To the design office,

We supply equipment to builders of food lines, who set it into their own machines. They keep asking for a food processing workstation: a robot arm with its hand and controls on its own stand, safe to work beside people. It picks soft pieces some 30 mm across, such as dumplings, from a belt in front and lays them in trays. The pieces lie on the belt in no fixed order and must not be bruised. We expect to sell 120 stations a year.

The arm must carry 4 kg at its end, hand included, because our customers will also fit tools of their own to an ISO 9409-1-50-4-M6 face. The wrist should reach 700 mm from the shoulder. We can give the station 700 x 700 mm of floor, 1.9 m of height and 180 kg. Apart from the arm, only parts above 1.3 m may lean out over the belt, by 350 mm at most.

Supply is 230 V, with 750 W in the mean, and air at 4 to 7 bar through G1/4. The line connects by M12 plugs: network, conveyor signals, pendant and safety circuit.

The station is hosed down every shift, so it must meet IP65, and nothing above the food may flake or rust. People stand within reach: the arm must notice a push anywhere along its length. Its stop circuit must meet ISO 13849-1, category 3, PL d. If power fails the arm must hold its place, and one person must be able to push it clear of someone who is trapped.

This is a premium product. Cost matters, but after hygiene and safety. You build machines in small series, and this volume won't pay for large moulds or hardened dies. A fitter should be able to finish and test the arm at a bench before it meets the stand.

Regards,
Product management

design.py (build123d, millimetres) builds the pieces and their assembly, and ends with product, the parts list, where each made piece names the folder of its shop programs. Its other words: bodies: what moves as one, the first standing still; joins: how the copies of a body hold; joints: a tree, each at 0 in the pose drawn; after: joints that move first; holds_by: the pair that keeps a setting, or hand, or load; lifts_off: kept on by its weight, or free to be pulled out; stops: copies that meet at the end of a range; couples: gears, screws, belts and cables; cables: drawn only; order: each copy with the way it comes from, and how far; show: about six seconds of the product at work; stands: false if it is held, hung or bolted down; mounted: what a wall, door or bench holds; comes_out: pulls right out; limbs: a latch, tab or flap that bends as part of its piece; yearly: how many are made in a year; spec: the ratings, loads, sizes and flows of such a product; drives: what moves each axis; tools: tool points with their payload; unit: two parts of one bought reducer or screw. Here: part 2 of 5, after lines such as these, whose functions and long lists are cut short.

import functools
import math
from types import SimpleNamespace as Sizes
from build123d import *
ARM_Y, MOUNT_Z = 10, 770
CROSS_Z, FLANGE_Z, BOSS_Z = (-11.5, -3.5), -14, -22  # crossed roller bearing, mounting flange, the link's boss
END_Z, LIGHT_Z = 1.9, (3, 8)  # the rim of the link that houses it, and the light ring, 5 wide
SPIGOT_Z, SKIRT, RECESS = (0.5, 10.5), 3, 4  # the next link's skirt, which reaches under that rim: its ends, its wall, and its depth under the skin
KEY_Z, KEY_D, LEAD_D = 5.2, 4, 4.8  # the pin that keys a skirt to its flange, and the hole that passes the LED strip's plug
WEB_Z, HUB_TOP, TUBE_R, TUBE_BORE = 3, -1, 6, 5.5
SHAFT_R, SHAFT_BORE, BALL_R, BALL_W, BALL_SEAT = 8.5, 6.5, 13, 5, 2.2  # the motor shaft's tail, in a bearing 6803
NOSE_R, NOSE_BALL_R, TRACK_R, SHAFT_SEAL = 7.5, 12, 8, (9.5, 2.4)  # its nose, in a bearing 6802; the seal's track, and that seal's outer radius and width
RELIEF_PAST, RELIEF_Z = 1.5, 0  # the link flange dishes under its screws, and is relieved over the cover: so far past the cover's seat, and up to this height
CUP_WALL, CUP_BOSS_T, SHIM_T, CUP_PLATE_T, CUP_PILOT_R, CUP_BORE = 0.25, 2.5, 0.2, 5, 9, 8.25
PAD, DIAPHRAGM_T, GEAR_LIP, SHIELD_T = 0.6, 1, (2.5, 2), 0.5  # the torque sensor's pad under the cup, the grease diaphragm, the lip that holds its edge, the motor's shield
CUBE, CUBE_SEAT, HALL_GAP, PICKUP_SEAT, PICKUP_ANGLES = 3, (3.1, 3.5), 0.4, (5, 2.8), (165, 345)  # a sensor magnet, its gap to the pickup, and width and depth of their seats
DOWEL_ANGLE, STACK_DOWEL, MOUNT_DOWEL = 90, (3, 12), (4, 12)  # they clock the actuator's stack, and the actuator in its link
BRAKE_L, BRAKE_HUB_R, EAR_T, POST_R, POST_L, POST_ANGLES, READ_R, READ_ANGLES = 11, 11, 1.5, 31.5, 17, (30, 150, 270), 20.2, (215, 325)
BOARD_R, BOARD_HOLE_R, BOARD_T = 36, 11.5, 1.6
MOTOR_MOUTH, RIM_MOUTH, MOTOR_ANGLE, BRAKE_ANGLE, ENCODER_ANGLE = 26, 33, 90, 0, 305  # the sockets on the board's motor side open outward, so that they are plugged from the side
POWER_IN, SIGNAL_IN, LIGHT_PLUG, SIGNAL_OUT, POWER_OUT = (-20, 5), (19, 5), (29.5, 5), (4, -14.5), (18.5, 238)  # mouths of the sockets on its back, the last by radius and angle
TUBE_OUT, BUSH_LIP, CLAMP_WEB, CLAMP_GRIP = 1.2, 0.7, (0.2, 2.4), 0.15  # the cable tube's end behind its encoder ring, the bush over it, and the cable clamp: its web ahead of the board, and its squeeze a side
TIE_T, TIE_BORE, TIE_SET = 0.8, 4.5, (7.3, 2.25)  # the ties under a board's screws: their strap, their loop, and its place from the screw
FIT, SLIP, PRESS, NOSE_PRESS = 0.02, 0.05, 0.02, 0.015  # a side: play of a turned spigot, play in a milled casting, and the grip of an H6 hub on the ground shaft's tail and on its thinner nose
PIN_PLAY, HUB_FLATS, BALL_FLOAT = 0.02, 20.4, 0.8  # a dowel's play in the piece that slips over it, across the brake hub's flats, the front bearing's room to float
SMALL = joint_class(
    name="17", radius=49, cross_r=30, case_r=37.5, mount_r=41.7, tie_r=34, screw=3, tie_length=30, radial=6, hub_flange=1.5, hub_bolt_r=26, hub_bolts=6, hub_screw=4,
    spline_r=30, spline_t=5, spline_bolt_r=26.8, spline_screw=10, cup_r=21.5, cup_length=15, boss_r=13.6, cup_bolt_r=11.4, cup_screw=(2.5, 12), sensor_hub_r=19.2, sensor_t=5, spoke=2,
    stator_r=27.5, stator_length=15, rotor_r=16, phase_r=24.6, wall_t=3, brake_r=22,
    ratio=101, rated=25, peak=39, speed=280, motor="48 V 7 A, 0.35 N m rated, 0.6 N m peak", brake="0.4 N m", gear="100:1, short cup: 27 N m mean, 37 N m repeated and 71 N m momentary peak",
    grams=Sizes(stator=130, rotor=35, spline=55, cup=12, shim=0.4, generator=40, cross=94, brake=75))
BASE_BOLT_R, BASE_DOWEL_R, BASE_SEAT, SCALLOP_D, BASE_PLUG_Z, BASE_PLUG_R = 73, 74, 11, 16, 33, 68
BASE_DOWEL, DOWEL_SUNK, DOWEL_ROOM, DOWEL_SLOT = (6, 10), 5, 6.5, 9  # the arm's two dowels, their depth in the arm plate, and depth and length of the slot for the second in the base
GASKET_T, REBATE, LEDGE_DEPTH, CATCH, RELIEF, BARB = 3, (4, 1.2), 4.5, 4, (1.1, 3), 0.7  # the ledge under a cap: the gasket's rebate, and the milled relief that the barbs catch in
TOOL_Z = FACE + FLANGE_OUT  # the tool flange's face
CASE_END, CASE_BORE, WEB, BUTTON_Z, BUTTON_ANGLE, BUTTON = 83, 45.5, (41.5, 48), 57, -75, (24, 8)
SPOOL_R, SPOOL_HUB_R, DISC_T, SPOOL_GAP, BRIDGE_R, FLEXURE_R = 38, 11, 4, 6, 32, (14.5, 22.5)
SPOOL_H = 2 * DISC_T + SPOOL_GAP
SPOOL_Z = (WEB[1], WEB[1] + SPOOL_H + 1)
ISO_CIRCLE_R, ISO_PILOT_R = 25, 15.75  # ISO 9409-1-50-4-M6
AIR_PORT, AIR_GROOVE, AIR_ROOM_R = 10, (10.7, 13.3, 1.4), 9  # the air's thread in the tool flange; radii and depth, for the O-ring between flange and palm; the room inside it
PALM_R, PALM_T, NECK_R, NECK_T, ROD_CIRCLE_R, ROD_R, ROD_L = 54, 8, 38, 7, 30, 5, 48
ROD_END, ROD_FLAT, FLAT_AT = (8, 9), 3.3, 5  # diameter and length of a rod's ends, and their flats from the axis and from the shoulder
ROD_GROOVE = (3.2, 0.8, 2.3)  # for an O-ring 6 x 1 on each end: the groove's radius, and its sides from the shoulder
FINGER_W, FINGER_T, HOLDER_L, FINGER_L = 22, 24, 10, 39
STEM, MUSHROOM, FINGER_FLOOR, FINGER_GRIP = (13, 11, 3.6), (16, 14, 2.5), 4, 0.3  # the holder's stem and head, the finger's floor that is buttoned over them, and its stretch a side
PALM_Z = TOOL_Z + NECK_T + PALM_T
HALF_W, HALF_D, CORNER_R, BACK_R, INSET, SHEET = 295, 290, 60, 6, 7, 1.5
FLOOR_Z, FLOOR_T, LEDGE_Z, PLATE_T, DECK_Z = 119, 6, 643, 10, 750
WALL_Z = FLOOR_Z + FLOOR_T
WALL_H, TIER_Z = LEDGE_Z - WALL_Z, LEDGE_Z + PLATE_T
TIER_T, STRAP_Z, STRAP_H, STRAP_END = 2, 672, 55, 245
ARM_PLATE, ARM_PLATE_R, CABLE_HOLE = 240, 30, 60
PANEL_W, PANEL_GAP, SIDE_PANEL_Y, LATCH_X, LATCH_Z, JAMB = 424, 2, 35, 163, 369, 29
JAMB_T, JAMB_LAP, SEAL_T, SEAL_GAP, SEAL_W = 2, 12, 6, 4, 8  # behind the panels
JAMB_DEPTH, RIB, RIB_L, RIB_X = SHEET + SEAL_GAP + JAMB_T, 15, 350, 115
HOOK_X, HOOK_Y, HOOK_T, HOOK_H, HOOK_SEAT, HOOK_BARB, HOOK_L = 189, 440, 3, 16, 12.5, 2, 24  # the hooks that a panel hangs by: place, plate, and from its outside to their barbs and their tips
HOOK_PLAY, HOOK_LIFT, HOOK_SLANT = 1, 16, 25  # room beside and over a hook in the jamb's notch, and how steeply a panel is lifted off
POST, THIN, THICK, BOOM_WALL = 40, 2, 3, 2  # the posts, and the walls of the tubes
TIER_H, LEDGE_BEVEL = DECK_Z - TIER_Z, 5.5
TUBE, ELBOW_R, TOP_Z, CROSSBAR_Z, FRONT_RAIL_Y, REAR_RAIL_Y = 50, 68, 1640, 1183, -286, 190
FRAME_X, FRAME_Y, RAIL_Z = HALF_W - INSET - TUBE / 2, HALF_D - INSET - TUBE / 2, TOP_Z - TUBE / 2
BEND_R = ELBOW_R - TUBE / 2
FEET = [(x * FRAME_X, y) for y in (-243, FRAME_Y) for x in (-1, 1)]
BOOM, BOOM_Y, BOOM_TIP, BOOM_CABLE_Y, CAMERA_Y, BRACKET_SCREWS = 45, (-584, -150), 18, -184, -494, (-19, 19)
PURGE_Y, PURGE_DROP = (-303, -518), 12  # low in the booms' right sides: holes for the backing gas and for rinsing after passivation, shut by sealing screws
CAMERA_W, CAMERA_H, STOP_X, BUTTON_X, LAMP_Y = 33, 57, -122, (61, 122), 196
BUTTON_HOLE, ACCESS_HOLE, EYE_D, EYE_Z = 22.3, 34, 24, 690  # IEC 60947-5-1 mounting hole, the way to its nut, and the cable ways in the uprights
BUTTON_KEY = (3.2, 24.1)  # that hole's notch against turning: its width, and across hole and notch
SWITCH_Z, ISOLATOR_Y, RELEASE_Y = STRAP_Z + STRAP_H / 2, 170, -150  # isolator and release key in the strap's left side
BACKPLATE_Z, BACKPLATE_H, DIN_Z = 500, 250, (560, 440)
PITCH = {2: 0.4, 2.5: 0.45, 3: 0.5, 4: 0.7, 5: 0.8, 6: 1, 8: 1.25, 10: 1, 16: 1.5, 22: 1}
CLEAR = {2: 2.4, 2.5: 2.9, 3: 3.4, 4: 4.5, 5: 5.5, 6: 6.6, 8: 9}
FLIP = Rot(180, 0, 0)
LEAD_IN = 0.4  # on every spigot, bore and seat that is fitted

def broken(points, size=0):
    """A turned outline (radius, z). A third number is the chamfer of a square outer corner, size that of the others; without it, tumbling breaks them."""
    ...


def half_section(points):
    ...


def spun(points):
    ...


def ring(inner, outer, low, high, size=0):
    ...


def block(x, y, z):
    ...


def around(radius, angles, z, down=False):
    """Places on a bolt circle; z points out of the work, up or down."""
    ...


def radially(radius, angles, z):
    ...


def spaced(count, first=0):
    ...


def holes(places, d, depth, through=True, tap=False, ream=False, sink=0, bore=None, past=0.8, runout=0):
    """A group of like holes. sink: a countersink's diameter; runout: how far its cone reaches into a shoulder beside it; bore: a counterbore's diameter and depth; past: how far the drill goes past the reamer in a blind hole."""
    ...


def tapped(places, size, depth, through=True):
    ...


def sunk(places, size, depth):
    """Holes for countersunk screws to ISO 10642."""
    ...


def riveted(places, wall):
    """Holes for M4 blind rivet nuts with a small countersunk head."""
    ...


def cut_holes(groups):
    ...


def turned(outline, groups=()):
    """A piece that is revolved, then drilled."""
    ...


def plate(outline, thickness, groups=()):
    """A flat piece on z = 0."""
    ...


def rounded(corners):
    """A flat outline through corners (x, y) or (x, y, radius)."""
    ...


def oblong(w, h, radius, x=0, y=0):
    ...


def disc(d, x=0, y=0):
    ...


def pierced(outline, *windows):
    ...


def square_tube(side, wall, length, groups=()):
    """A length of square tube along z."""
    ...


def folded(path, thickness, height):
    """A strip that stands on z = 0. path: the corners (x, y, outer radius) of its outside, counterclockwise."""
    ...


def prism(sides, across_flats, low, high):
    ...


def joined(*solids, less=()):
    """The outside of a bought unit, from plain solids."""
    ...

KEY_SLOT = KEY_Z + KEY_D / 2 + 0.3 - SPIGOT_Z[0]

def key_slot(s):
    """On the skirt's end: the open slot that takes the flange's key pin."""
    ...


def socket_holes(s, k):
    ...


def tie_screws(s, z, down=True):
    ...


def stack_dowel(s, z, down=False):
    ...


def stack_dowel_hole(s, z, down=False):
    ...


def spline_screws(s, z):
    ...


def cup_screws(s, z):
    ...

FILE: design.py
def cup_plate(s):
    """Clamps the flexspline's boss to the torque sensor, centres both and holds the shaft seal. It ends inside the boss's edge."""
    low, rim, pilot_r, seat = s.sensor_z + CUP_BOSS_T, s.boss_r - 0.1, CUP_PILOT_R - FIT, SHAFT_SEAL[0]
    high = low + CUP_PLATE_T
    outline = broken([(seat, high, 0.3), (rim, high), (rim, low), (pilot_r, low), (pilot_r, s.sensor_z - 2, 0.3), (CUP_BORE, s.sensor_z - 2), (CUP_BORE, s.seal_z), (seat, s.seal_z)])
    return outline, [tapped(cup_screws(s, low), s.cup_screw[0], CUP_PLATE_T)]


def make_cup_plate(s):
    return turned(*cup_plate(s))


def arc_slot(radius, width, start, end):
    point = lambda r, a: Vector(r, 0).rotate(Axis.Z, a)
    inner, outer, middle = radius - width / 2, radius + width / 2, (start + end) / 2
    arc = Edge.make_three_point_arc
    return Face(Wire([arc(point(outer, start), point(outer, middle), point(outer, end)), arc(point(outer, end), point(radius, end) + point(width / 2, end + 90), point(inner, end)),
                      arc(point(inner, end), point(inner, middle), point(inner, start)), arc(point(inner, start), point(radius, start) + point(width / 2, start - 90), point(outer, start))]))


def slot(length, width, x=0, y=0):
    a, r = (length - width) / 2, width / 2
    arc, line = Edge.make_three_point_arc, Edge.make_line
    return Pos(x, y, 0) * Face(Wire([line((-a, -r), (a, -r)), arc((a, -r), (a + r, 0), (a, r)), line((a, r), (-a, r)), arc((-a, r), (-a - r, 0), (-a, -r))]))


def sensor_windows(s):
    """Four windows leave four waisted spokes."""
    width = s.window_r - s.sensor_hub_r
    radius = s.sensor_hub_r + width / 2
    half = 45 - math.degrees(math.asin((width + s.spoke) / 2 / radius))
    return [arc_slot(radius, width, a - half, a + half) for a in spaced(4, PICKUP_ANGLES[0])]


def cube_seats(radius, angles, sides=(0,)):
    """Notches in a round edge, each with room for a magnet flush with it; sides: how far they lie beside each angle's line."""
    width = CUBE_SEAT[0]
    return [Rot(0, 0, a) * slot(2 * CUBE + width, width, radius, y) for a in angles for y in sides]


def pickup_seats(s):
    width = PICKUP_SEAT[0]
    return [Rot(0, 0, a) * slot(s.lead_r - s.window_r + width + 1, width, (s.lead_r + s.window_r - 1) / 2) for a in PICKUP_ANGLES]


def cube_places(radius, angles, z, crosswise, sides=(0,)):
    """A magnet's poles lie on its own z: crosswise, that is along the circle; else it is along the joint's axis. The two of a pair point opposite ways."""
    return [p * Pos(0, y, 0) * Rot(180 * (y < 0) - 90 * crosswise, 0, 0) for p in around(radius - CUBE / 2, angles, z) for y in sides]


def torque_sensor(s):
    """The cup's reaction twists the hub against the rim. Two opposed magnets in the hub slide along their own pole axes past two pickups, whose tails are bonded in the rim."""
    # At peak torque the magnets move 35, 28 and 24 microns (spokes at 180 MPa). Beside a magnet's middle the radial field is nil and rises by 90 mT a mm, with the torque's sign:
    # 1.2, 1 and 0.85 V a pickup, or 0.04 N m a count at most. Their sum cancels side loads, the earth's field and that of the ten-pole motor.
    back, spigot, floor = s.motor_z, s.bore_r - FIT, s.sensor_z - 2.3
    outline = broken([(CUP_PILOT_R, s.sensor_z, 0.3), (s.boss_r, s.sensor_z), (s.boss_r, s.face_z), (spigot, s.face_z, 0.3), (spigot, s.rim_z), (s.case_r, s.rim_z), (s.case_r, back + 1), (spigot, back + 1), (spigot, back, 0.3),
                      (CUP_BORE, back), (CUP_BORE, floor), (CUP_PILOT_R, floor)])
    rim = s.rim_z - back - 1
    return outline, [sunk(cup_screws(s, back + 0.1), s.cup_screw[0], s.sensor_t), holes(tie_screws(s, back + 1), CLEAR[s.screw], rim), holes(stack_dowel(s, back + 1, True), STACK_DOWEL[0], rim, ream=True)]


def make_torque_sensor(s):
    with BuildPart() as part:
        add(turned(*torque_sensor(s)))
        for outlines, deep in ((sensor_windows(s), s.sensor_t), (cube_seats(s.sensor_hub_r, PICKUP_ANGLES), CUBE_SEAT[1]), (pickup_seats(s), PICKUP_SEAT[1])):
            extrude([Pos(0, 0, s.motor_z) * outline for outline in outlines], deep, dir=(0, 0, 1), mode=Mode.SUBTRACT)
    return part.part


def diaphragm_outline(s):
    return pierced(disc(2 * s.bore_r - 0.6), disc(2 * s.boss_r + 0.6))


def make_grease_diaphragm(s):
    """It covers the sensor's windows and keeps the gear's grease from the motor. It is bonded on the sensor's hub, and the gear housing's lip squeezes its outer edge from 1 to 0.8."""
    return plate(diaphragm_outline(s), DIAPHRAGM_T)


def shield_outline(s):
    return pierced(disc(2 * s.stator_r - 0.6), disc(2 * BALL_R))


def make_motor_shield(s):
    """Bonded on the stator's end, it shorts the stray field of winding and rotor before the torque pickups."""
    return plate(shield_outline(s), SHIELD_T)


def post_places(z):
    return around(POST_R, POST_ANGLES, z, down=True)


def motor_housing(s):
    front, bore, ball = s.motor_z + 1, s.stator_r + 0.03, s.brake_z + BALL_SEAT
    outline = broken([(s.bore_r, front, 0.3), (s.case_r, front), (s.case_r, s.brake_z, LEAD_IN), (BALL_R, s.brake_z, 0.3), (BALL_R, ball), (BALL_R - 1.2, ball), (BALL_R - 1.2, s.wall_z), (bore, s.wall_z),
                      (bore, front - 1.5, 0.3), (s.bore_r, front - 1.5)])
    long, open_behind = front - s.brake_z, POST_R < s.stator_r
    return outline, [holes(tie_screws(s, s.brake_z), CLEAR[s.screw], long), stack_dowel_hole(s, front), holes(around(s.lead_r, PICKUP_ANGLES, s.brake_z, True), PICKUP_SEAT[0], long),
                     tapped(post_places(s.brake_z), 3, s.wall_t if open_behind else 6, open_behind)]


def phase_slot(s):
    """It passes the motor lead with its flat plug, 12.4 x 2."""
    half = math.degrees(6 / s.phase_r)
    return Pos(0, 0, s.brake_z) * arc_slot(s.phase_r, 4, MOTOR_ANGLE - half, MOTOR_ANGLE + half)


def make_motor_housing(s):
    with BuildPart() as part:
        add(turned(*motor_housing(s)))
        extrude(phase_slot(s), s.wall_t, dir=(0, 0, 1), mode=Mode.SUBTRACT)
    return part.part


def shaft_seats(s):
    """The ground rounds (radius, from, to): front bearing and wave generator, the seal's track, rear bearing and brake hub."""
    generator = s.gear_z - s.spline_t - 1
    return (NOSE_R, generator, s.ball_z + BALL_W), (TRACK_R, s.motor_z - 1, generator), (SHAFT_R, s.encoder_z + 4.2, s.brake_z + BALL_SEAT)


def motor_shaft(s, stock=0):
    (seat, generator, front), (track, collar, _), (tail, end, ball) = ((r + stock, low, high) for r, low, high in shaft_seats(s))
    return broken([(SHAFT_BORE, front), (seat, front, 0.3), (seat, generator), (track, generator, 0.3), (track, collar), (12, collar), (12, collar - 2), (10.5, collar - 2), (10.5, s.wall_z + 1.5, 0.3),
                   (9.7, s.wall_z + 1.5), (9.7, ball), (tail, ball), (tail, end, 0.3), (SHAFT_BORE, end)]), []


def make_motor_shaft(s):
    return turned(*motor_shaft(s))


def brake_hub():
    """From the brake's back at z = 0: pressed on the shaft's end, it drives the floating brake disc by two flats, and carries the motor's encoder ring and the cable tube's bearing."""
    front = BRAKE_L + BALL_SEAT - BALL_W
    return broken([(SHAFT_R - PRESS, front, 0.3), (9.7, front), (9.7, front - 0.5), (BRAKE_HUB_R, front - 0.5), (BRAKE_HUB_R, 0, 0.3), (8.99, 0, 0.3), (8.99, 4), (SHAFT_R - PRESS, 4)]), []


def make_brake_hub():
    with BuildPart() as part:
        add(turned(*brake_hub()))
        extrude(oblong(HUB_FLATS, 4 * BRAKE_HUB_R, 1), BRAKE_L, dir=(0, 0, 1), mode=Mode.INTERSECT)
    return part.part


ENCODER_Z = (-2.7, -0.7)  # the two rings' tracks, from the brake's back


def tube_length(s):
    return HUB_TOP - s.encoder_z - ENCODER_Z[0] + TUBE_OUT


def make_cable_tube(s):
    return turned(ring(TUBE_BORE, TUBE_R, 0, tube_length(s)))


def board_holes():
    return [holes(around(POST_R, POST_ANGLES, BOARD_T), 3.2, BOARD_T)]


def make_board():
    """The bare drive board, and the force sensor's board of the same outline."""
    return turned(ring(BOARD_HOLE_R, BOARD_R, 0, BOARD_T), board_holes())


# ---------------------------------------------------------------- actuators: the parts that are bought, all
def make_ring(inner, outer, low, high):
    return turned(ring(inner, outer, low, high))


def make_cross_bearing(s, outer):
    return make_ring(s.cross_r + 4.1 * outer, s.cross_r + 3.9 + 4.1 * outer, 0, CROSS_Z[1] - CROSS_Z[0])


def make_lip_seal(inner, outer, height):
    wall = (outer - inner) / 4
    return turned([(inner, 0), (inner + wall, 0), (inner + 1.5 * wall, height - 1), (outer - wall, height - 1), (outer - wall, 0), (outer, 0), (outer, height - 0.3), (outer - 0.3, height), (inner + wall, height), (inner, 1)])


def make_circular_spline(s):
    z, teeth, spigot = s.gear_z, s.cup_r + 0.3, s.cup_r + 2.5 - FIT
    return turned([(teeth, z + 1), (spigot, z + 1), (spigot, z), (s.spline_r, z), (s.spline_r, z - s.spline_t), (teeth, z - s.spline_t)], [holes(spline_screws(s, z - s.spline_t), CLEAR[3], s.spline_t)])


def make_flexspline(s):
    """Toothed band, thin wall and diaphragm, and the boss that is clamped."""
    z, band, floor, top = s.gear_z, s.gear_z - s.spline_t - 1, s.sensor_z + SHIM_T, s.sensor_z + CUP_BOSS_T
    bore, under = s.cup_r - 0.6, top - 1
    wall, over = bore + CUP_WALL, under + CUP_WALL
    outline = [(s.cup_r, z), (s.cup_r, band), (wall, band - 1), (wall, under + 0.65), (wall - 0.65, under), (s.boss_r + 0.5, under), (s.boss_r, under - 0.3), (s.boss_r, floor), (CUP_PILOT_R, floor),
               (CUP_PILOT_R, top - 0.3), (CUP_PILOT_R + 0.3, top), (s.boss_r, top), (s.boss_r, over + 0.3), (s.boss_r + 0.5, over), (bore - 0.5, over), (bore, over + 0.5), (bore, z)]
    return turned(outline, [holes(cup_screws(s, floor), CLEAR[s.cup_screw[0]], CUP_BOSS_T)])


def make_wave_generator(s):
    z, r, bore, nose = s.gear_z, s.cup_r - 0.7, NOSE_R - NOSE_PRESS, NOSE_R + 1.2
    back = z - s.spline_t - 1
    return turned([(bore, s.ball_z), (nose, s.ball_z), (nose, z), (r - 5, z), (r - 5, z - 1), (r - 1.5, z - 1), (r - 1.5, z), (r, z), (r, back), (bore, back)])


def make_friction_shim(s):
    return turned(ring(CUP_PILOT_R + 0.1, s.boss_r - 0.2, s.sensor_z, s.sensor_z + SHIM_T), [holes(cup_screws(s, s.sensor_z), CLEAR[s.cup_screw[0]], SHIM_T)])


def make_torque_pickup(s):
    """Along x; the Hall element stands in its inner tip and reads the radial field."""
    (width, deep), start, end = PICKUP_SEAT, s.sensor_hub_r + HALL_GAP, s.lead_r + 2.3
    return joined(Solid.extrude(Pos(0, 0, s.motor_z + 1.1) * slot(end - start, width - 0.1, (start + end) / 2), (0, 0, deep - 1.1)))


def make_sensor_magnet():
    with BuildPart() as part:
        Box(CUBE, CUBE, CUBE)
    return part.part


def make_stator(s):
    """Twelve wound teeth on a potted yoke."""
    gap, low, high = s.rotor_r + 0.5, s.wall_z, s.motor_z - 1
    slots = [Rot(0, 0, a) * block((gap - 1, s.stator_r - 4), (-0.8, 0.8), (low + 1.5, high + 1)) for a in spaced(12, 15)]
    return joined(spun(ring(gap, s.stator_r, low, high)), less=slots)


def make_rotor(s):
    low, high = s.wall_z + 1.5, s.motor_z - 3
    gaps = [Rot(0, 0, a) * block((s.rotor_r - 2, s.rotor_r + 1), (-0.6, 0.6), (low - 1, high + 1)) for a in spaced(10)]
    return joined(spun(ring(10.53, s.rotor_r, low, high)), less=gaps)


def read_screws(z):
    return around(READ_R, READ_ANGLES, z, down=True)


def make_brake(s):
    """From its back at z = 0: coil body, armature and flange; the flange pilots on the rear bearing and holds it in."""
    r, seat, bore = s.brake_r, BRAKE_L + BALL_SEAT - BALL_W, BRAKE_HUB_R + 0.6
    with BuildPart() as part:
        revolve(half_section([(BALL_R + 0.3, BRAKE_L), (r, BRAKE_L), (r, 0), (15.5, 0), (15.5, 3.4), (bore, 3.4), (bore, 4.8), (r - 4, 4.8), (r - 4, 7), (bore, 7), (bore, seat), (BALL_R, seat), (BALL_R, BRAKE_L - 0.3)]), Axis.Z)
        extrude([Rot(0, 0, a) * Pos(0, 0, BRAKE_L) * slot(POST_R + 6.5 - r, 7, (POST_R + 0.5 + r) / 2) for a in POST_ANGLES], EAR_T, dir=(0, 0, -1))
        cut_holes([holes(post_places(BRAKE_L - EAR_T), CLEAR[3], EAR_T), tapped(read_screws(0), 2, 4.5, False)])
    return part.part


def make_brake_disc(s):
    bore = Solid.make_cylinder(BRAKE_HUB_R + 0.04, BRAKE_L) & block((-HUB_FLATS / 2 - 0.04, HUB_FLATS / 2 + 0.04), (-s.brake_r, s.brake_r), (0, BRAKE_L))
    return joined(spun(ring(0, s.brake_r - 4.5, 5, 6.8)), less=[bore])


def make_motor_encoder_ring():
    low, high = ENCODER_Z
    return turned([(BRAKE_HUB_R + 0.03, 3), (14.8, 3), (14.8, high), (17.6, high), (17.6, low), (13.5, low), (13.5, 0), (BRAKE_HUB_R + 0.03, 0)])


def make_output_encoder_ring():
    low, high = ENCODER_Z
    return turned([(TUBE_R + 0.03, 0), (6.9, 0), (6.9, high), (12.5, high), (12.5, low), (TUBE_R + 0.03, low)])


READ_Z = (-4.5, -3.3)


def make_read_board():
    """A curved board with a read head over each ring, on two spacers."""
    low, high = READ_Z
    with BuildPart() as part:
        add(Rot(0, 0, READ_ANGLES[0] - 12) * Solid.revolve(half_section(ring(9.5, 23.5, low, high)), READ_ANGLES[1] - READ_ANGLES[0] + 24, Axis.Z))
        add([place * Solid.make_cylinder(2.1, -high) for place in read_screws(0)])
        cut_holes([holes(read_screws(low), CLEAR[2], -low)])
    return part.part


def make_cable_bush():
    """It lines the link flange's hole, where the cables leave the tube."""
    return turned([(TUBE_BORE, RELIEF_Z), (6.7, RELIEF_Z), (7.03, RELIEF_Z + 0.5), (7.03, WEB_Z), (9, WEB_Z), (9, WEB_Z + 1), (TUBE_BORE + 1, WEB_Z + 1), (TUBE_BORE, WEB_Z)])


def make_tube_bush():
    """From the cable tube's rear end at z = 0: it caps that end, which turns round the cables, and is flared for them."""
    bore, outer, long = TUBE_R - 0.03, TUBE_R + 1, TUBE_OUT - 0.2
    return turned([(bore, long), (outer, long), (outer, 0.2 - BUSH_LIP), (outer - 0.2, -BUSH_LIP), (TUBE_BORE + 0.6, -BUSH_LIP), (TUBE_BORE + 0.15, 0.25 - BUSH_LIP), (TUBE_BORE, -0.1), (TUBE_BORE, 0), (bore, 0)])


# Three ways run through the cable tube, and a fourth only through a link.
POWER, AIR, SIGNAL, LIGHT = range(4)
IN_TUBE, POWER_D, AIR_D, SIGNAL_D = ((-1.6, -2.2), (0, 3.2), (2.6, -1.8)), 2.2, 4, 3  # their places in the tube, and their diameters
CLAMP_OPEN = (205, 320)  # between these angles the clamp has no collar: the leads turn out to their plugs there


def clamp_ways():
    """A bore for each way, and the slits by which they are laid in from the rim."""
    bores = Rot(0, 0, POWER_OUT[1] + 90) * slot(2 * POWER_D, POWER_D), disc(AIR_D), disc(SIGNAL_D)
    slits = [Pos(x, y, 0) * Rot(0, 0, a) * Pos(7, 0, 0) * Face(Wire.make_rect(14, 0.5)) for (x, y), a in zip(IN_TUBE, (POWER_OUT[1] - 90, 90, 10))]
    return [Pos(x, y, 0) * bore for (x, y), bore in zip(IN_TUBE, bores)] + slits


def make_cable_clamp():
    """From the board's motor side at z = 0: a slit dish that the board's hole squeezes shut on the leads. They twist ahead of it, along the tube, and lie still at their plugs."""
    r, (low, high), (start, end) = BOARD_HOLE_R + CLAMP_GRIP, CLAMP_WEB, CLAMP_OPEN
    with BuildPart() as part:
        revolve(half_section([(0, low), (r - 1.7, low), (r - 1.4, -BOARD_T), (r, -BOARD_T), (r, 0), (r + 0.3, low), (r - 0.7, high), (0, high)]), Axis.Z)
        revolve(Rot(0, 0, end) * half_section(ring(r - 1.4, r + 1.1, -BOARD_T - 1, -BOARD_T)), Axis.Z, 360 + start - end)
        for way in clamp_ways():
            extrude(way, 4, both=True, mode=Mode.SUBTRACT)
    return part.part


TIE_H = TIE_BORE / 2 + TIE_T  # its loop's middle over the board


def make_lead_tie():
    """A cable tie with a screw eye, drawn shut; z = 0 on the board."""
    x, y = TIE_SET
    with BuildPart() as part:
        extrude([disc(7), oblong(x, 2.5, 0.1, x / 2, y)], TIE_T, dir=(0, 0, 1))
        extrude(Plane.XZ.offset(-y) * pierced(disc(2 * TIE_H - 0.1, x, TIE_H), disc(TIE_BORE, x, TIE_H)), 1.2, both=True)
        cut_holes([holes([Pos(0, 0, TIE_T)], 3.2, TIE_T)])
    return part.part


def make_lead_grommet():
    """Moulded on an LED strip's two cores. The plug goes through the skirt's hole first; the grommet follows and is squeezed in it, shut in between strip and flange."""
    with BuildPart() as part:
        revolve(half_section(broken([(0, 0), (LEAD_D / 2 + 0.3, 0), (LEAD_D / 2 + 0.3, 0.3 - SKIRT, 0.5), (0, 0.3 - SKIRT)])), Axis.Z)
        extrude(Rot(0, 0, 90) * slot(2, 1), SKIRT, dir=(0, 0, -1), mode=Mode.SUBTRACT)
    return part.part


def make_standoff():
    """M3 male-female; its stud points to -z."""
    with BuildPart() as part:
        add([prism(6, 5, 0, POST_L), Pos(0, 0, -6) * Solid.make_cylinder(1.5, 6)])
        cut_holes([tapped([Pos(0, 0, POST_L)], 3, 7, False)])
    return part.part


# ---------------------------------------------------------------- link 7: the six-axis force sensor in its housing
ARM_SIDE, TOOL_SIDE, HALL_ANGLES, STOP_ANGLES = spaced(3), spaced(3, 60), spaced(3, 90), spaced(3, 30)
PAIR = (-4, 4)  # the two magnets at each of the force sensor's pickups, and its two Hall elements
WEB_LEAD_R, WEB_LEAD_D, BUTTON_LEAD = 38, 5.5, BUTTON_ANGLE - 7.5  # the leads' holes in the web
TOP_PLUG_R, PICKUP_PLUGS, BUTTON_PLUG = 30, ((84, 100), (170, 186), (48, 64)), 245  # their upright sockets on the board: radius and angles
SENSOR_BOARD_Z = WEB[0] - POST_L


def tool_housing():
    s, (low, high) = SMALL, WEB
    outline = broken([(s.spigot_r, SPIGOT_Z[0]), (s.band_r, SPIGOT_Z[0], 0), (s.band_r, LIGHT_Z[1]), (s.radius, LIGHT_Z[1], 0.2), (s.radius, CASE_END),
                      (CASE_BORE, CASE_END, 0.8), (CASE_BORE, high), (12, high), (12, low), (s.spigot_r - 1.2, low), (s.spigot_r - 1.2, SPIGOT_Z[1], 0.1), (s.spigot_r, SPIGOT_Z[1])], LEAD_IN)
    t = high - low
    return outline, [holes(around(BRIDGE_R, ARM_SIDE, high), CLEAR[4], t), tapped(around(POST_R, POST_ANGLES, high), 3, t), holes(around(WEB_LEAD_R, [*HALL_ANGLES, BUTTON_LEAD], high), WEB_LEAD_D, t), *socket_holes(s, 7)]


def button_plane(radius):
    return Plane(Rot(0, 0, BUTTON_ANGLE) * Pos(radius, 0, BUTTON_Z) * Rot(0, 0, 90) * Rot(90, 0, 0))


def make_tool_housing():
    with BuildPart() as part:
        add(turned(*tool_housing()))
        extrude(key_slot(SMALL), KEY_SLOT, dir=(0, 0, 1), mode=Mode.SUBTRACT)
        extrude(button_plane(CASE_BORE - 3) * slot(*BUTTON), 8, dir=button_plane(0).z_dir, mode=Mode.SUBTRACT)
    return part.part


def make_guide_button():
    with BuildPart() as part:
        extrude(button_plane(CASE_BORE - 3) * slot(BUTTON[0] - 0.1, BUTTON[1] - 0.1), 8, dir=button_plane(0).z_dir)
        add(spun(ring(CASE_BORE - 1, SMALL.radius + 0.5, WEB[1], CASE_END)), mode=Mode.INTERSECT)
    return part.part


def flexure_slots():
    return [arc_slot(r, 4, a - half, a + half) for r, angles, half in zip(FLEXURE_R, (ARM_SIDE, TOOL_SIDE), (43, 49)) for a in angles]


def sensing_spool():
    """A stiff disc and, on the same hub, a disc whose rim hangs on winding flexures."""
    # Three pairs of opposed magnets lie in that rim, and three pickups on the stiff disc read the radial field beside their middles; each feels only a shift along its magnets' pole axes.
    # A pickup gives the difference of its two Hall elements, 180 microtesla a micron. The earth's field is the same at both and drops out, to under 0.2 N.
    # The lower spool's poles lie along the rim and give Fx, Fy and Mz; the upper spool's lie along the axis and give Fz, Mx and My.
    # The pair yields 1 micron to 7.4 N along, 0.115 N m of tilt, 110 N across and 0.58 N m of twist; the pickups swing 1.5 V each way.
    # The upper ones are set to 50 mV/mT: 1200 N along or 19 N m of tilt, and 0.04 N a count of 16 bits. The lower ones are set to 200 mV/mT: 24 N m of twist, and 0.15 N a count across.
    top, gap = SPOOL_H, SPOOL_H - DISC_T
    outline = broken([(7, 0), (SPOOL_R, 0), (SPOOL_R, DISC_T, 0), (SPOOL_HUB_R, DISC_T), (SPOOL_HUB_R, gap), (SPOOL_R, gap, 0), (SPOOL_R, top), (7, top)], 0.3)
    up, down = lambda angles: around(BRIDGE_R, angles, top), lambda angles: around(BRIDGE_R, angles, 0, True)
    return outline, [holes(up(TOOL_SIDE), CLEAR[4], DISC_T), holes(up(ARM_SIDE), 9, DISC_T), holes(up(STOP_ANGLES), 3.4, DISC_T),
                     holes(down(ARM_SIDE), CLEAR[4], DISC_T), holes(down(TOOL_SIDE), 9, DISC_T), holes(down(STOP_ANGLES), 3, DISC_T, ream=True)]


def make_sensing_spool():
    with BuildPart() as part:
        add(turned(*sensing_spool()))
        extrude([Pos(0, 0, SPOOL_H) * w for w in flexure_slots()], DISC_T, dir=(0, 0, -1), mode=Mode.SUBTRACT)
        extrude([Pos(0, 0, SPOOL_H) * w for w in cube_seats(SPOOL_R, HALL_ANGLES, PAIR)], CUBE_SEAT[1], dir=(0, 0, -1), mode=Mode.SUBTRACT)
    return part.part


BRIDGE_L = SPOOL_H + 1 - DISC_T


def bridge_post():
    return ring(0, 4, 0, BRIDGE_L, 0.3), [tapped([Pos(0, 0, BRIDGE_L)], 4, BRIDGE_L)]


def make_bridge_post():
    return turned(*bridge_post())


PICKUP_T, PICKUP_W = 2, 13


def make_force_pickup():
    """In a spool's frame: its foot is bonded on the stiff disc, and its leg holds the two Hall elements beside the other disc's rim."""
    near, far, foot = SPOOL_R + HALL_GAP, SPOOL_R + HALL_GAP + PICKUP_T, DISC_T + 3
    with BuildPart() as part:
        extrude(Plane.XZ * rounded([(SPOOL_R - 7, DISC_T), (far, DISC_T), (far, SPOOL_H), (near, SPOOL_H), (near, foot), (SPOOL_R - 7, foot)]), PICKUP_W / 2, both=True)
    return part.part


SENSOR_TOP, O_RING_Z, RECESS_Z = SPOOL_Z[1] + SPOOL_H, 80.3, TOOL_Z - 4


def tool_flange():
    """ISO 9409-1-50-4-M6. It hangs on the force sensor and touches the housing only through its O-ring."""
    low, body, rim, groove, port = SENSOR_TOP, CASE_BORE - 0.5, SMALL.radius - 0.5, CASE_BORE - 1.6, (AIR_PORT - PITCH[AIR_PORT]) / 2
    outline = broken([(port, low + 1), (28.3, low + 1), (28.3, low), (body, low), (body, O_RING_Z - 1.4, 0), (groove, O_RING_Z - 1.4), (groove, O_RING_Z + 1.4), (body, O_RING_Z + 1.4, 0), (body, CASE_END + 0.8),
                      (rim, CASE_END + 0.8), (rim, TOOL_Z - 1, 1.5), (NECK_R, TOOL_Z - 1), (NECK_R, TOOL_Z), (ISO_PILOT_R, TOOL_Z), (ISO_PILOT_R, RECESS_Z), (port, RECESS_Z)], LEAD_IN)
    t = TOOL_Z - low
    return outline, [tapped(around(ISO_CIRCLE_R, spaced(4, 45), TOOL_Z), 6, t - 1), holes(around(ISO_CIRCLE_R, [0], TOOL_Z), 6, 6.5, False, ream=True), sunk(around(BRIDGE_R, TOOL_SIDE, TOOL_Z - 0.1), 4, t),
                     tapped([Pos(0, 0, RECESS_Z)], AIR_PORT, RECESS_Z - low - 1)]

def make_tool_flange():
    return turned(*tool_flange())


def make_o_ring(bore, cord):
    corner = Vector(cord / 2 / math.cos(math.pi / 8), 0)
    return turned([tuple(Vector((bore + cord) / 2, 0) + corner.rotate(Axis.Z, a))[:2] for a in spaced(8, 22.5)])


# ---------------------------------------------------------------- gripper: four pneumatic soft fingers
# The fingers stand between the flange's four screws, so that the gripper goes on and comes off as one piece; an O-ring passes the air.
FINGER_ANGLES, AIR_Z, AIR_WAY, ROD_BORE = spaced(4, -90), PALM_Z - FLAT_AT, 3.3, 2
PALM_BACK = RECESS_Z + 0.1
AIR_ROOM_H = AIR_Z + 1 - PALM_BACK
PALM_DRILL_PAST = 0.4  # the sockets' drill goes only so far past the reamer, since the dowel's hole lies under one of them


def rod_sockets(places, **more):
    """Their mouths are chamfered for the O-rings."""
    return holes(places, ROD_END[0], ROD_END[1] + 0.2, False, ream=True, sink=ROD_END[0] + 0.8, **more)


def palm():
    """The round plate is the air manifold: four cross holes join the room in its middle to the hollow rods. The set screws that shut them bear on the rods' flats."""
    neck, spigot, ways = TOOL_Z + NECK_T, ISO_PILOT_R - FIT, radially(PALM_R, FINGER_ANGLES, AIR_Z)
    outline = broken([(0, PALM_BACK), (spigot, PALM_BACK), (spigot, TOOL_Z), (NECK_R, TOOL_Z), (NECK_R, neck), (PALM_R, neck, 0.6), (PALM_R, PALM_Z, 0.6), (0, PALM_Z)], LEAD_IN)
    return outline, [sunk(around(ISO_CIRCLE_R, spaced(4, 45), PALM_Z - 0.1), 6, NECK_T + PALM_T), rod_sockets(around(ROD_CIRCLE_R, FINGER_ANGLES, PALM_Z), past=PALM_DRILL_PAST),
                     holes(around(ISO_CIRCLE_R, [0], TOOL_Z, True), 6.1, 3.8, False),
                     holes(ways, AIR_WAY, PALM_R - AIR_ROOM_R + 0.3, False), tapped(ways, 4, PALM_R - ROD_CIRCLE_R - ROD_FLAT + 1, False)]


def make_palm():
    with BuildPart() as part:
        add(turned(*palm()))
        revolve(half_section(ring(*AIR_GROOVE[:2], PALM_BACK, PALM_BACK + AIR_GROOVE[2])), Axis.Z, mode=Mode.SUBTRACT)
        extrude(Pos(0, 0, PALM_BACK) * disc(2 * AIR_ROOM_R), AIR_ROOM_H, dir=(0, 0, 1), mode=Mode.SUBTRACT)
    return part.part


def finger_rod():
    """Each end stops on its shoulder, and an O-ring just behind that seals it in its socket; a cross hole lets the air in."""
    r, (floor, near, far) = ROD_END[0] / 2 - FIT, ROD_GROOVE
    end = [(ROD_BORE / 2, -ROD_END[1]), (r, -ROD_END[1], LEAD_IN), (r, -far), (floor, -far), (floor, -near), (r, -near), (r, 0), (ROD_R, 0)]
    outline = broken(end + [(p[0], ROD_L - p[1], *p[2:]) for p in end[::-1]])
    return outline, [holes(radially(r, [180], -FLAT_AT), ROD_BORE, r, False)]


def rod_flats():
    """The middles of two flats in line, which face outward: set screws on them turn the finger to the gripper's middle."""
    return [Pos(ROD_FLAT, 0, z) * Rot(0, 90, 0) for z in (-FLAT_AT, ROD_L + FLAT_AT)]


FLAT_L = 4


def make_finger_rod():
    with BuildPart() as part:
        add(turned(*finger_rod()))
        add([place * block((-FLAT_L / 2, FLAT_L / 2), (-ROD_R, ROD_R), (0, ROD_R)) for place in rod_flats()], mode=Mode.SUBTRACT)
    return part.part


HOLDER_TOP, HEAD_LEAD = HOLDER_L + STEM[2] + MUSHROOM[2], 1.8  # and the chamfer that opens the finger's mouth


def holder_outlines():
    """Foot, stem and head."""
    return oblong(FINGER_T, FINGER_W, 4), oblong(*STEM[:2], 3), oblong(*MUSHROOM[:2], 4.5)


def holder_holes():
    return [rod_sockets([FLIP]), holes([Pos(0, 0, HOLDER_TOP)], AIR_WAY, HOLDER_TOP - ROD_END[1] - 1), tapped(radially(FINGER_T / 2, [0], FLAT_AT), 4, FINGER_T / 2 - ROD_FLAT)]


def make_finger_holder():
    """The finger is buttoned over its oblong head, which holds it against the air's push and against turning."""
    foot, stem, head = holder_outlines()
    with BuildPart() as part:
        extrude(foot, HOLDER_L, dir=(0, 0, 1))
        extrude(Pos(0, 0, HOLDER_L) * stem, STEM[2], dir=(0, 0, 1))
        extrude(Pos(0, 0, HOLDER_L + STEM[2]) * head, MUSHROOM[2], dir=(0, 0, 1))
        chamfer(part.faces().sort_by(Axis.Z)[-1].edges(), HEAD_LEAD)
        cut_holes(holder_holes())
    return part.part


FOLDS, FOLD_W, FOLD_DEPTH, FINGER_WALL = (15, 22, 29), 1.2, 5, 2.2  # the bellows on the finger's back (+x), which lengthen under pressure


def finger_body(wall=0):
    x, tip = FINGER_T / 2 - wall, FINGER_L - wall
    side = [(-x + wall / 2, 0), (x, 0), (x, tip - 5), (x - 7, tip), (-x + wall / 2, tip)]
    body = Solid.extrude(Plane.XZ.offset(FINGER_W) * rounded(side), (0, 2 * FINGER_W, 0)) & Solid.extrude(Pos(0, 0, FINGER_FLOOR * bool(wall)) * oblong(FINGER_T - 2 * wall + 0.01 * bool(wall), FINGER_W - 2 * wall, 4 - wall), (0, 0, FINGER_L + 1))
    return body.cut(*(block((x - FOLD_DEPTH, FINGER_T), (-FINGER_W, FINGER_W), (z - FOLD_W / 2 - wall, z + FOLD_W / 2 + wall)) for z in FOLDS))


def finger_room(past=0):
    mouth = oblong(STEM[0] - 2 * FINGER_GRIP, STEM[1] - 2 * FINGER_GRIP, 3 - FINGER_GRIP)
    return finger_body(FINGER_WALL).fuse(Solid.extrude(Pos(0, 0, -past) * mouth, (0, 0, past + FINGER_FLOOR + 0.5)))


def make_soft_finger():
    """Food-grade silicone, 60 Shore A: its wall would balloon at 1.9 bar. The air presses its floor on the holder and so seals it."""
    return joined(finger_body(), less=[finger_room(1)])


def make_air_fitting():
    """M10 x 1 push-in fitting for 4 mm tube, with a round body; its stud points to -z."""
    return turned([(1.5, -6), (AIR_PORT / 2, -6), (AIR_PORT / 2, 0), (6, 0), (6, 10), (3.5, 10), (3.5, 13), (2.05, 13), (2.05, 1), (1.5, 1)])


# ---------------------------------------------------------------- cabinet: stainless 304, welded
def plan(inset=0):
    x, y = HALF_W - inset, HALF_D - inset
    return [(-x, -y, CORNER_R - inset), (x, -y, CORNER_R - inset), (x, y, BACK_R), (-x, y, BACK_R)]


CONTROLLER_AT, COMPUTER_AT, GLAND_AT, AIR_AT, EXHAUST_AT = (0, 70), (-60, -150), (-40, 250), (-180, 250), (-215, 250)  # on the floor
CONTROLLER_FEET = [(CONTROLLER_AT[0] + x, CONTROLLER_AT[1] + y) for x in (-190, 190) for y in (-125, 125)]
COMPUTER_FEET = [(COMPUTER_AT[0] + x, COMPUTER_AT[1] + y) for x in (-110, 110) for y in (-50, 50)]
EARTH_AT, DRAIN_AT = (200, -130), (-100, 240)


def floor_outline():
    return pierced(rounded(plan()), *(disc(17, *at) for at in FEET), disc(20.4, *GLAND_AT), disc(14.4, *AIR_AT), disc(14.4, *EXHAUST_AT))


def floor_holes():
    return [tapped([Pos(x, y, FLOOR_T) for x, y in (*CONTROLLER_FEET, *COMPUTER_FEET, EARTH_AT)], 5, FLOOR_T), tapped([Pos(*DRAIN_AT, FLOOR_T)], 16, FLOOR_T)]


def make_floor():
    return plate(floor_outline(), FLOOR_T, floor_holes())


def make_drain():
    """A one-way drain and breather, screwed into the floor from below."""
    return turned([(0, -FLOOR_T), (8, -FLOOR_T), (8, 0), (10, 0), (10, 5), (0, 5)])


BACKPLATE_SCREWS = (-100, 100)


def rear_post_holes():
    return [riveted([Pos(0, -POST / 2, BACKPLATE_Z + z - WALL_Z) * Rot(90, 0, 0) for z in BACKPLATE_SCREWS], THIN)]


def make_post(groups=()):
    return square_tube(POST, THIN, WALL_H, groups)


LEDGE_HOLES = [(x * (HALF_W - 68), y * (HALF_D - 68)) for x in (-1, 1) for y in (-1, 1)]  # they hold it for bevelling


def ledge_outline():
    return pierced(rounded(plan()), oblong(2 * HALF_W - 100, 2 * HALF_D - 100, 100), *(disc(8, *at) for at in LEDGE_HOLES))


def make_ledge():
    with BuildPart() as part:
        extrude(ledge_outline(), PLATE_T, dir=(0, 0, 1))
        chamfer(part.faces().sort_by(Axis.Z)[-1].outer_wire().edges(), LEDGE_BEVEL)
    return part.part


def corner_path():
    """The front right corner skin, from the front panel's edge to the side panel's."""
    return [(PANEL_W / 2 + PANEL_GAP, -HALF_D), (HALF_W, -HALF_D, CORNER_R), (HALF_W, SIDE_PANEL_Y - PANEL_W / 2 - PANEL_GAP)]


def make_corner_skin():
    return folded(corner_path(), SHEET, WALL_H)


def rear_path():
    y = SIDE_PANEL_Y + PANEL_W / 2 + PANEL_GAP
    return [(HALF_W, y), (HALF_W, HALF_D, BACK_R), (-HALF_W, HALF_D, BACK_R), (-HALF_W, y)]


COOLER_AT, COOLER_SIZE = (-40, 130), (180, 140)  # x, and height over the floor
# The sockets to the line, in the rear wall: their x and what is bought, their height over the floor and their holes
LINE_SOCKETS = {"Network socket": (100, "X-coded, for Ethernet"), "Line socket": (135, "12 poles, for the conveyor's inputs and outputs 24 V"),
                "Pendant socket": (170, "17 poles, for a teach pendant with stop button and enabling switch, with bridging cap"),
                "Safety socket": (205, "12 poles, for the line's stop button, a guard or scanner and the stop output, two channels each, with bridging cap")}
LINE_SOCKET_Z, LINE_SOCKET_HOLE, LINE_SOCKET_GROOVE = 170, 16.2, (8.4, 10.5, 1.15)  # and radii and depth of the O-ring's groove in their flanges
COOLER_SCREWS = [(COOLER_AT[0] + x, COOLER_AT[1] + z) for x in (-100, 0, 100) for z in (-80, 0, 80) if x or z]
COOLER_FLANGE, COOLER_REBATE = (230, 190), (7, 2)  # and the width and depth of the gasket's rebate round its edge
KEY_R = BUTTON_KEY[1] - (BUTTON_HOLE + BUTTON_KEY[0]) / 2  # from a mounting hole's middle to that of its notch


def rear_windows():
    return [oblong(COOLER_SIZE[0] + 2, COOLER_SIZE[1] + 2, 1, *COOLER_AT), *(disc(LINE_SOCKET_HOLE, x, LINE_SOCKET_Z) for x, _ in LINE_SOCKETS.values()), *(disc(CLEAR[5], *at) for at in COOLER_SCREWS)]


def cooler_edge(inset):
    return oblong(COOLER_FLANGE[0] - 2 * inset, COOLER_FLANGE[1] - 2 * inset, 10 - inset)


def cooler_gasket_outline():
    return pierced(cooler_edge(0.5), cooler_edge(COOLER_REBATE[0] - 0.5))


def make_cooler_gasket():
    """Closed-cell silicone sponge outside the cooler's screws, squeezed from 3 to 2."""
    return plate(cooler_gasket_outline(), GASKET_T)


def make_rear_wall():
    with BuildPart() as part:
        add(folded(rear_path(), SHEET, WALL_H))
        extrude([Plane.XZ.offset(-HALF_D) * w for w in rear_windows()], 2 * SHEET, dir=(0, -1, 0), mode=Mode.SUBTRACT)
    return part.part


# Panels, jambs and latches are drawn upright in XY from the floor's top, z pointing out of the cabinet.
PANELS = {"front": Pos(0, -HALF_D, WALL_Z) * Rot(90, 0, 0), "right": Pos(HALF_W, SIDE_PANEL_Y, WALL_Z) * Rot(0, 0, 90) * Rot(90, 0, 0), "left": Pos(-HALF_W, SIDE_PANEL_Y, WALL_Z) * Rot(0, 0, -90) * Rot(90, 0, 0)}
LATCHES = [Pos(LATCH_X, LATCH_Z - WALL_Z, 0), Pos(-LATCH_X, LATCH_Z - WALL_Z, 0) * Rot(0, 0, 180)]
PANEL_H, LIFT_OFF, PANEL_AWAY = WALL_H - 2 * PANEL_GAP, Rot(-HOOK_SLANT, 0, 0), 250


def panel_outline():
    return pierced(oblong(PANEL_W, PANEL_H, 3, 0, WALL_H / 2), *(place * oblong(16.4, 60.4, 2) for place in LATCHES))


def make_panel():
    return plate(panel_outline(), SHEET)


def make_panel_rib():
    """Four of them keep a panel flat on its seal."""
    return square_tube(RIB, SHEET, RIB_L)


def rib_places():
    z = -SHEET - RIB / 2
    return [*(Pos(-RIB_L / 2, (WALL_H + side * (RIB_L + RIB)) / 2, z) * Rot(0, 90, 0) for side in (-1, 1)), *(Pos(x, (WALL_H - RIB_L) / 2, z) * Rot(-90, 0, 0) for x in (-RIB_X, RIB_X))]


def hook_outline():
    """x: inward from the panel's outside; y: up from the seat. Its nose leads it over the notch's edge, and its barb keeps the unlatched panel hanging, 2 to 5 out."""
    barb = HOOK_SEAT + HOOK_T
    return rounded([(SHEET, 0), (HOOK_SEAT, 0), (HOOK_SEAT, -HOOK_BARB, 0.5), (barb, -HOOK_BARB, 1), (HOOK_L, HOOK_H / 2, 2), (HOOK_L, HOOK_H, 2), (SHEET, HOOK_H)])


def make_panel_hook():
    return plate(hook_outline(), HOOK_T)


def make_jamb_strip():
    """It closes the gap between a jamb and the skin beside it, and ties them together."""
    with BuildPart() as part:
        Box(JAMB_LAP, SEAL_GAP, WALL_H, align=(Align.CENTER, Align.CENTER, Align.MIN))
    return part.part


def make_earth_tab():
    """A weld-on blade 6.3 x 0.8 to IEC 61210."""
    return joined(block((-4, 4), (-0.4, 9), (0, 0.8)), block((-3.15, 3.15), (-0.4, 0.4), (0, 12)))


def jamb_outline():
    """Two notches in its window, inside the seal, carry the panel's hooks and so set its height and its place sideways."""
    x, deep, top = PANEL_W / 2 - JAMB, HOOK_X + HOOK_T / 2 + HOOK_PLAY, HOOK_Y + HOOK_H + HOOK_LIFT
    side = [(x, JAMB, 10), (x, HOOK_Y, 1), (deep, HOOK_Y, 0.5), (deep, top, 0.5), (x, top, 1), (x, WALL_H - JAMB, 10)]
    return pierced(oblong(PANEL_W + 2 * (PANEL_GAP + JAMB_LAP), WALL_H, 1, 0, WALL_H / 2), rounded(side + [(-a, b, r) for a, b, r in side[::-1]]))


def make_jamb():
    return plate(jamb_outline(), JAMB_T)


def panel_seal_outline():
    return pierced(oblong(PANEL_W - 12, WALL_H - 16, 12, 0, WALL_H / 2), oblong(PANEL_W - 12 - 2 * SEAL_W, WALL_H - 16 - 2 * SEAL_W, 4, 0, WALL_H / 2))


def make_panel_seal():
    """Soft closed-cell silicone sponge, squeezed from 6 to 4 by 25 kPa, or 180 N a latch."""
    return plate(panel_seal_outline(), SEAL_T)


LATCH_GASKET, LATCH_RECESS = (21, 68, 1.5), 1  # under the latch's flange
HANDLE_ENDS, KEYHOLE_Y = (-40, 26), -16  # the handle's ends and its keyhole, from the spindle


def make_latch_gasket():
    return plate(pierced(oblong(*LATCH_GASKET[:2], 4), oblong(16, 60, 2)), LATCH_GASKET[2])


def make_latch_body():
    """A quarter-turn latch with a sealed spindle and a domed hood beyond the end of its handle, which clips into the panel's cut-out."""
    with BuildPart() as part:
        extrude(oblong(23, 88, 11), 6, dir=(0, 0, 1))
        fillet(part.faces().sort_by(Axis.Z)[-1].edges(), 2)
        extrude(Pos(0, HANDLE_ENDS[1] + 8, 6) * oblong(14, 13, 6.4), 4.5, dir=(0, 0, 1))
        fillet(part.faces().sort_by(Axis.Z)[-1].edges(), 4)
        extrude(oblong(LATCH_GASKET[0] + 0.6, LATCH_GASKET[1] + 0.6, 4.3), LATCH_RECESS, dir=(0, 0, 1), mode=Mode.SUBTRACT)
        extrude(Pos(0, 0, LATCH_RECESS) * oblong(16, 60, 2), LATCH_RECESS + JAMB_DEPTH - 0.5, dir=(0, 0, -1))
        extrude(Plane.YZ * rounded([(-30.7, -SHEET), (30.7, -SHEET), (30, -5), (-30, -5)]), 4, both=True)
        add(Pos(0, 0, -10) * Solid.make_cylinder(6.05, 20), mode=Mode.SUBTRACT)
    return part.part


TONGUE_T, SQUARE_L, WASHER_T = 4, 3.7, 1.2


def make_latch_handle():
    """Its handle with the lock's keyhole, and its spindle, which ends in a square."""
    low, high = HANDLE_ENDS
    with BuildPart() as part:
        extrude(Pos(0, 0, 6.1) * oblong(14, high - low, 6.5, 0, (low + high) / 2), 4, dir=(0, 0, 1))
        extrude(Pos(0, KEYHOLE_Y, 7) * oblong(2, 8, 0.8), 4, dir=(0, 0, 1), mode=Mode.SUBTRACT)
        extrude(Pos(0, 0, -JAMB_DEPTH) * disc(12), JAMB_DEPTH + 6.1, dir=(0, 0, 1))
        extrude(Pos(0, 0, -JAMB_DEPTH) * oblong(8, 8, 1), SQUARE_L, dir=(0, 0, -1))
        cut_holes([tapped([Pos(0, 0, -JAMB_DEPTH - SQUARE_L) * FLIP], 5, 10, False)])
    return part.part


def tongue_outline():
    return pierced(oblong(43, 18, 6, 12.5), oblong(8.3, 8.3, 0.5))


RAMP_ANGLE, RAMP_FROM = 12, (9, 3)  # the tongue's ramp falls toward its leading edge, from this x and y on
RAMP = Pos(*RAMP_FROM, TONGUE_T) * Rot(RAMP_ANGLE, 0, 0)


def make_latch_tongue():
    """Its ramp starts 2.5 back, so it passes behind the jamb with the panel on its free seal, and draws the panel in by 2 with about 2.5 N m at the handle."""
    with BuildPart() as part:
        extrude(tongue_outline(), TONGUE_T, dir=(0, 0, 1))
        add(RAMP * block((0, 30), (-20, 5), (0, 6)), mode=Mode.SUBTRACT)
    return part.part


def tier_path(inset, end):
    x, y = HALF_W - inset, HALF_D - inset
    return [(-x, end), (-x, -y, CORNER_R - inset), (x, -y, CORNER_R - inset), (x, end)]


NOOK = 0.53  # a wall reaches so far on to meet an upright's round corner


def tier_wall_path():
    return tier_path(INSET, FRAME_Y - TUBE / 2 + NOOK)


def switch_place(y, z, inset=0):
    """On the cabinet's left side, its z outward and its x up."""
    return Pos(inset - HALF_W, y, z) * Rot(0, -90, 0)


def make_tier_wall():
    """Two windows, welded tight to the strap, make room for the nuts of isolator and release key."""
    with BuildPart() as part:
        add(folded(tier_wall_path(), TIER_T, TIER_H))
        cut_holes([holes([switch_place(y, SWITCH_Z - TIER_Z, INSET) for y in (ISOLATOR_Y, RELEASE_Y)], ACCESS_HOLE, TIER_T)])
    return part.part


SPAN = 2 * FRAME_X - TUBE  # between the uprights


def tier_back_outline():
    return oblong(SPAN + 2 * NOOK, TIER_H, 1)


def make_tier_back():
    return plate(tier_back_outline(), TIER_T)


STRAP_EDGE = 2.5


def strap_holes():
    """Keyed holes for isolator and release key."""
    places = [switch_place(y, 0) for y in (ISOLATOR_Y, RELEASE_Y)]
    return [holes([p * Pos(KEY_R, 0, 0) for p in places], BUTTON_KEY[0], INSET), holes(places, BUTTON_HOLE, INSET)]


def make_strap():
    """The raised band round the upper tier, a flat bar with round edges."""
    with BuildPart() as part:
        with BuildLine() as path:
            FilletPolyline([p[:2] for p in tier_path(INSET / 2, STRAP_END)], radius=CORNER_R - INSET / 2)
        sweep(Plane((INSET / 2 - HALF_W, STRAP_END, 0), x_dir=(1, 0, 0), z_dir=(0, -1, 0)) * oblong(INSET, STRAP_H, STRAP_EDGE), path.wire())
        cut_holes(strap_holes())
    return part.part


def deck_outline():
    """Its notches follow the uprights' corners, and are welded tight to them."""
    x, y = SPAN / 2, FRAME_Y - TUBE / 2
    return pierced(rounded([*plan()[:2], (HALF_W, y), (x, y, 2 * THIN), (x, HALF_D), (-x, HALF_D), (-x, y, 2 * THIN), (-HALF_W, y)]), disc(CABLE_HOLE, 0, ARM_Y))


def make_deck():
    return plate(deck_outline(), PLATE_T)


DECK_RAIL_ROOM = 1  # between each end of a rail and the tier wall, into which the deck is lowered with its rails
DECK_RAIL_L, DECK_RAIL_Y = 2 * (HALF_W - INSET - TIER_T - DECK_RAIL_ROOM), (ARM_Y - 90, ARM_Y + 90)


def deck_rail_holes():
    return [holes([Pos(0, -POST / 2, DECK_RAIL_L / 2) * Rot(90, 0, 0)], 6, THIN)]


def make_deck_rail():
    return square_tube(POST, THIN, DECK_RAIL_L, deck_rail_holes())


def arm_plate_outline():
    return pierced(oblong(ARM_PLATE, ARM_PLATE, ARM_PLATE_R), disc(CABLE_HOLE))


def arm_plate_holes():
    """Made after welding. The dowels stand on the floors of theirs."""
    return [tapped(around(BASE_BOLT_R, spaced(4, 45), PLATE_T), 8, PLATE_T), holes(around(BASE_DOWEL_R, (90, 270), PLATE_T), BASE_DOWEL[0], DOWEL_SUNK, False, ream=True, past=0.1)]


def make_arm_plate():
    return plate(arm_plate_outline(), PLATE_T, arm_plate_holes())


def make_foot_pad():
    """The pad of a levelling foot, with the heads of its two anchor bolts."""
    return joined(spun([(0, 0), (46, 0), (50, 4), (50, 14), (20, 27), (11, 28), (11, 42), (0, 42)]), prism(6, 27, 42, 56), *(Pos(x, 0, 0) * prism(6, 17, 12, 31) for x in (-37, 37)))


def make_foot_stem():
    return turned(broken([(0, 56), (8, 56, 0), (8, 165), (0, 165)], 1))


# ---------------------------------------------------------------- overhead frame: square tube, welded
SIDE_RAIL_Y = FRONT_RAIL_Y + BEND_R  # where the side rails begin
UPRIGHT_L, SIDE_RAIL_L, FRONT_RAIL_L = TOP_Z - ELBOW_R - TIER_Z, FRAME_Y - BEND_R - SIDE_RAIL_Y, 2 * (FRAME_X - BEND_R)
ALONG_X, ALONG_Y = Rot(0, 0, 90) * Rot(90, 0, 0), Rot(0, 0, 180) * Rot(90, 0, 0)  # a tube laid level, its own y up


def on_top(side, z):
    return Pos(0, side / 2, z) * Rot(-90, 0, 0)


def below(side, z, x=0):
    return Pos(x, -side / 2, z) * Rot(90, 0, 0)


def upright_holes():
    return [holes([on_top(TUBE, z - TIER_Z) for z in (EYE_Z, CROSSBAR_Z)], EYE_D, THIN)]  # cable ways


def make_upright():
    return square_tube(TUBE, THIN, UPRIGHT_L, upright_holes())


def button_holes(places):
    """Each button or lamp is keyed by a notch and held by a ring nut, which is reached and wired through a plugged hole opposite."""
    return [holes([on_top(TUBE, z + KEY_R) for z in places], BUTTON_KEY[0], THICK), holes([on_top(TUBE, z) for z in places], BUTTON_HOLE, THICK), holes([below(TUBE, z) for z in places], ACCESS_HOLE, THICK)]


def crossbar_holes():
    return button_holes([x + SPAN / 2 for x in (STOP_X, *BUTTON_X)])


def make_crossbar():
    return square_tube(TUBE, THICK, SPAN, crossbar_holes())


def side_rail_holes(lamp):
    return [holes([below(TUBE, BOOM_CABLE_Y - SIDE_RAIL_Y)], 14, THICK), *button_holes([LAMP_Y - SIDE_RAIL_Y])] if lamp else []


def make_side_rail(lamp):
    return square_tube(TUBE, THICK, SIDE_RAIL_L, side_rail_holes(lamp))


def make_front_rail():
    return square_tube(TUBE, THIN, FRONT_RAIL_L)


def rear_rail_holes():
    return [holes([below(TUBE, SPAN / 2)], 4, THIN)]  # vent for welding, filled afterwards


def make_rear_rail():
    return square_tube(TUBE, THIN, SPAN, rear_rail_holes())


ELBOW_WALL = 3


def elbow_room(past=0):
    """The elbow's hollow; its inner corner is square, so that two cores draw out of the ends."""
    a, b = ELBOW_R - TUBE + ELBOW_WALL, ELBOW_R - ELBOW_WALL
    outline = rounded([(a, -past), (b, -past), (b, b, b - 0.5), (-past, b), (-past, a), (a, a)])
    return Solid.extrude(Pos(0, 0, ELBOW_WALL - TUBE / 2) * outline, (0, 0, TUBE - 2 * ELBOW_WALL))


def elbow_outside():
    return Solid.revolve(Plane.XZ * oblong(TUBE, TUBE, 4, BEND_R), 90, Axis.Z)


def make_elbow():
    return joined(elbow_outside(), less=[elbow_room(1)])


BOOM_L, BOOM_SHIFT, CAMERA_SHIFT = BOOM_Y[1] - BOOM_Y[0], (TUBE - BOOM) / 2, (BOOM - CAMERA_W) / 2


def purge_places(side):
    """side: 1 for the right boom, -1 for the left. A boom's own x points to the left. The gas leaves the right boom by the camera's hole, so it has only one."""
    return [Pos(0, -PURGE_DROP, 0) * radially(BOOM / 2, [180], y - BOOM_Y[0])[0] for y in PURGE_Y[:1 + (side < 0)]]


def camera_hole():
    return below(BOOM, CAMERA_Y - BOOM_Y[0], -CAMERA_SHIFT)
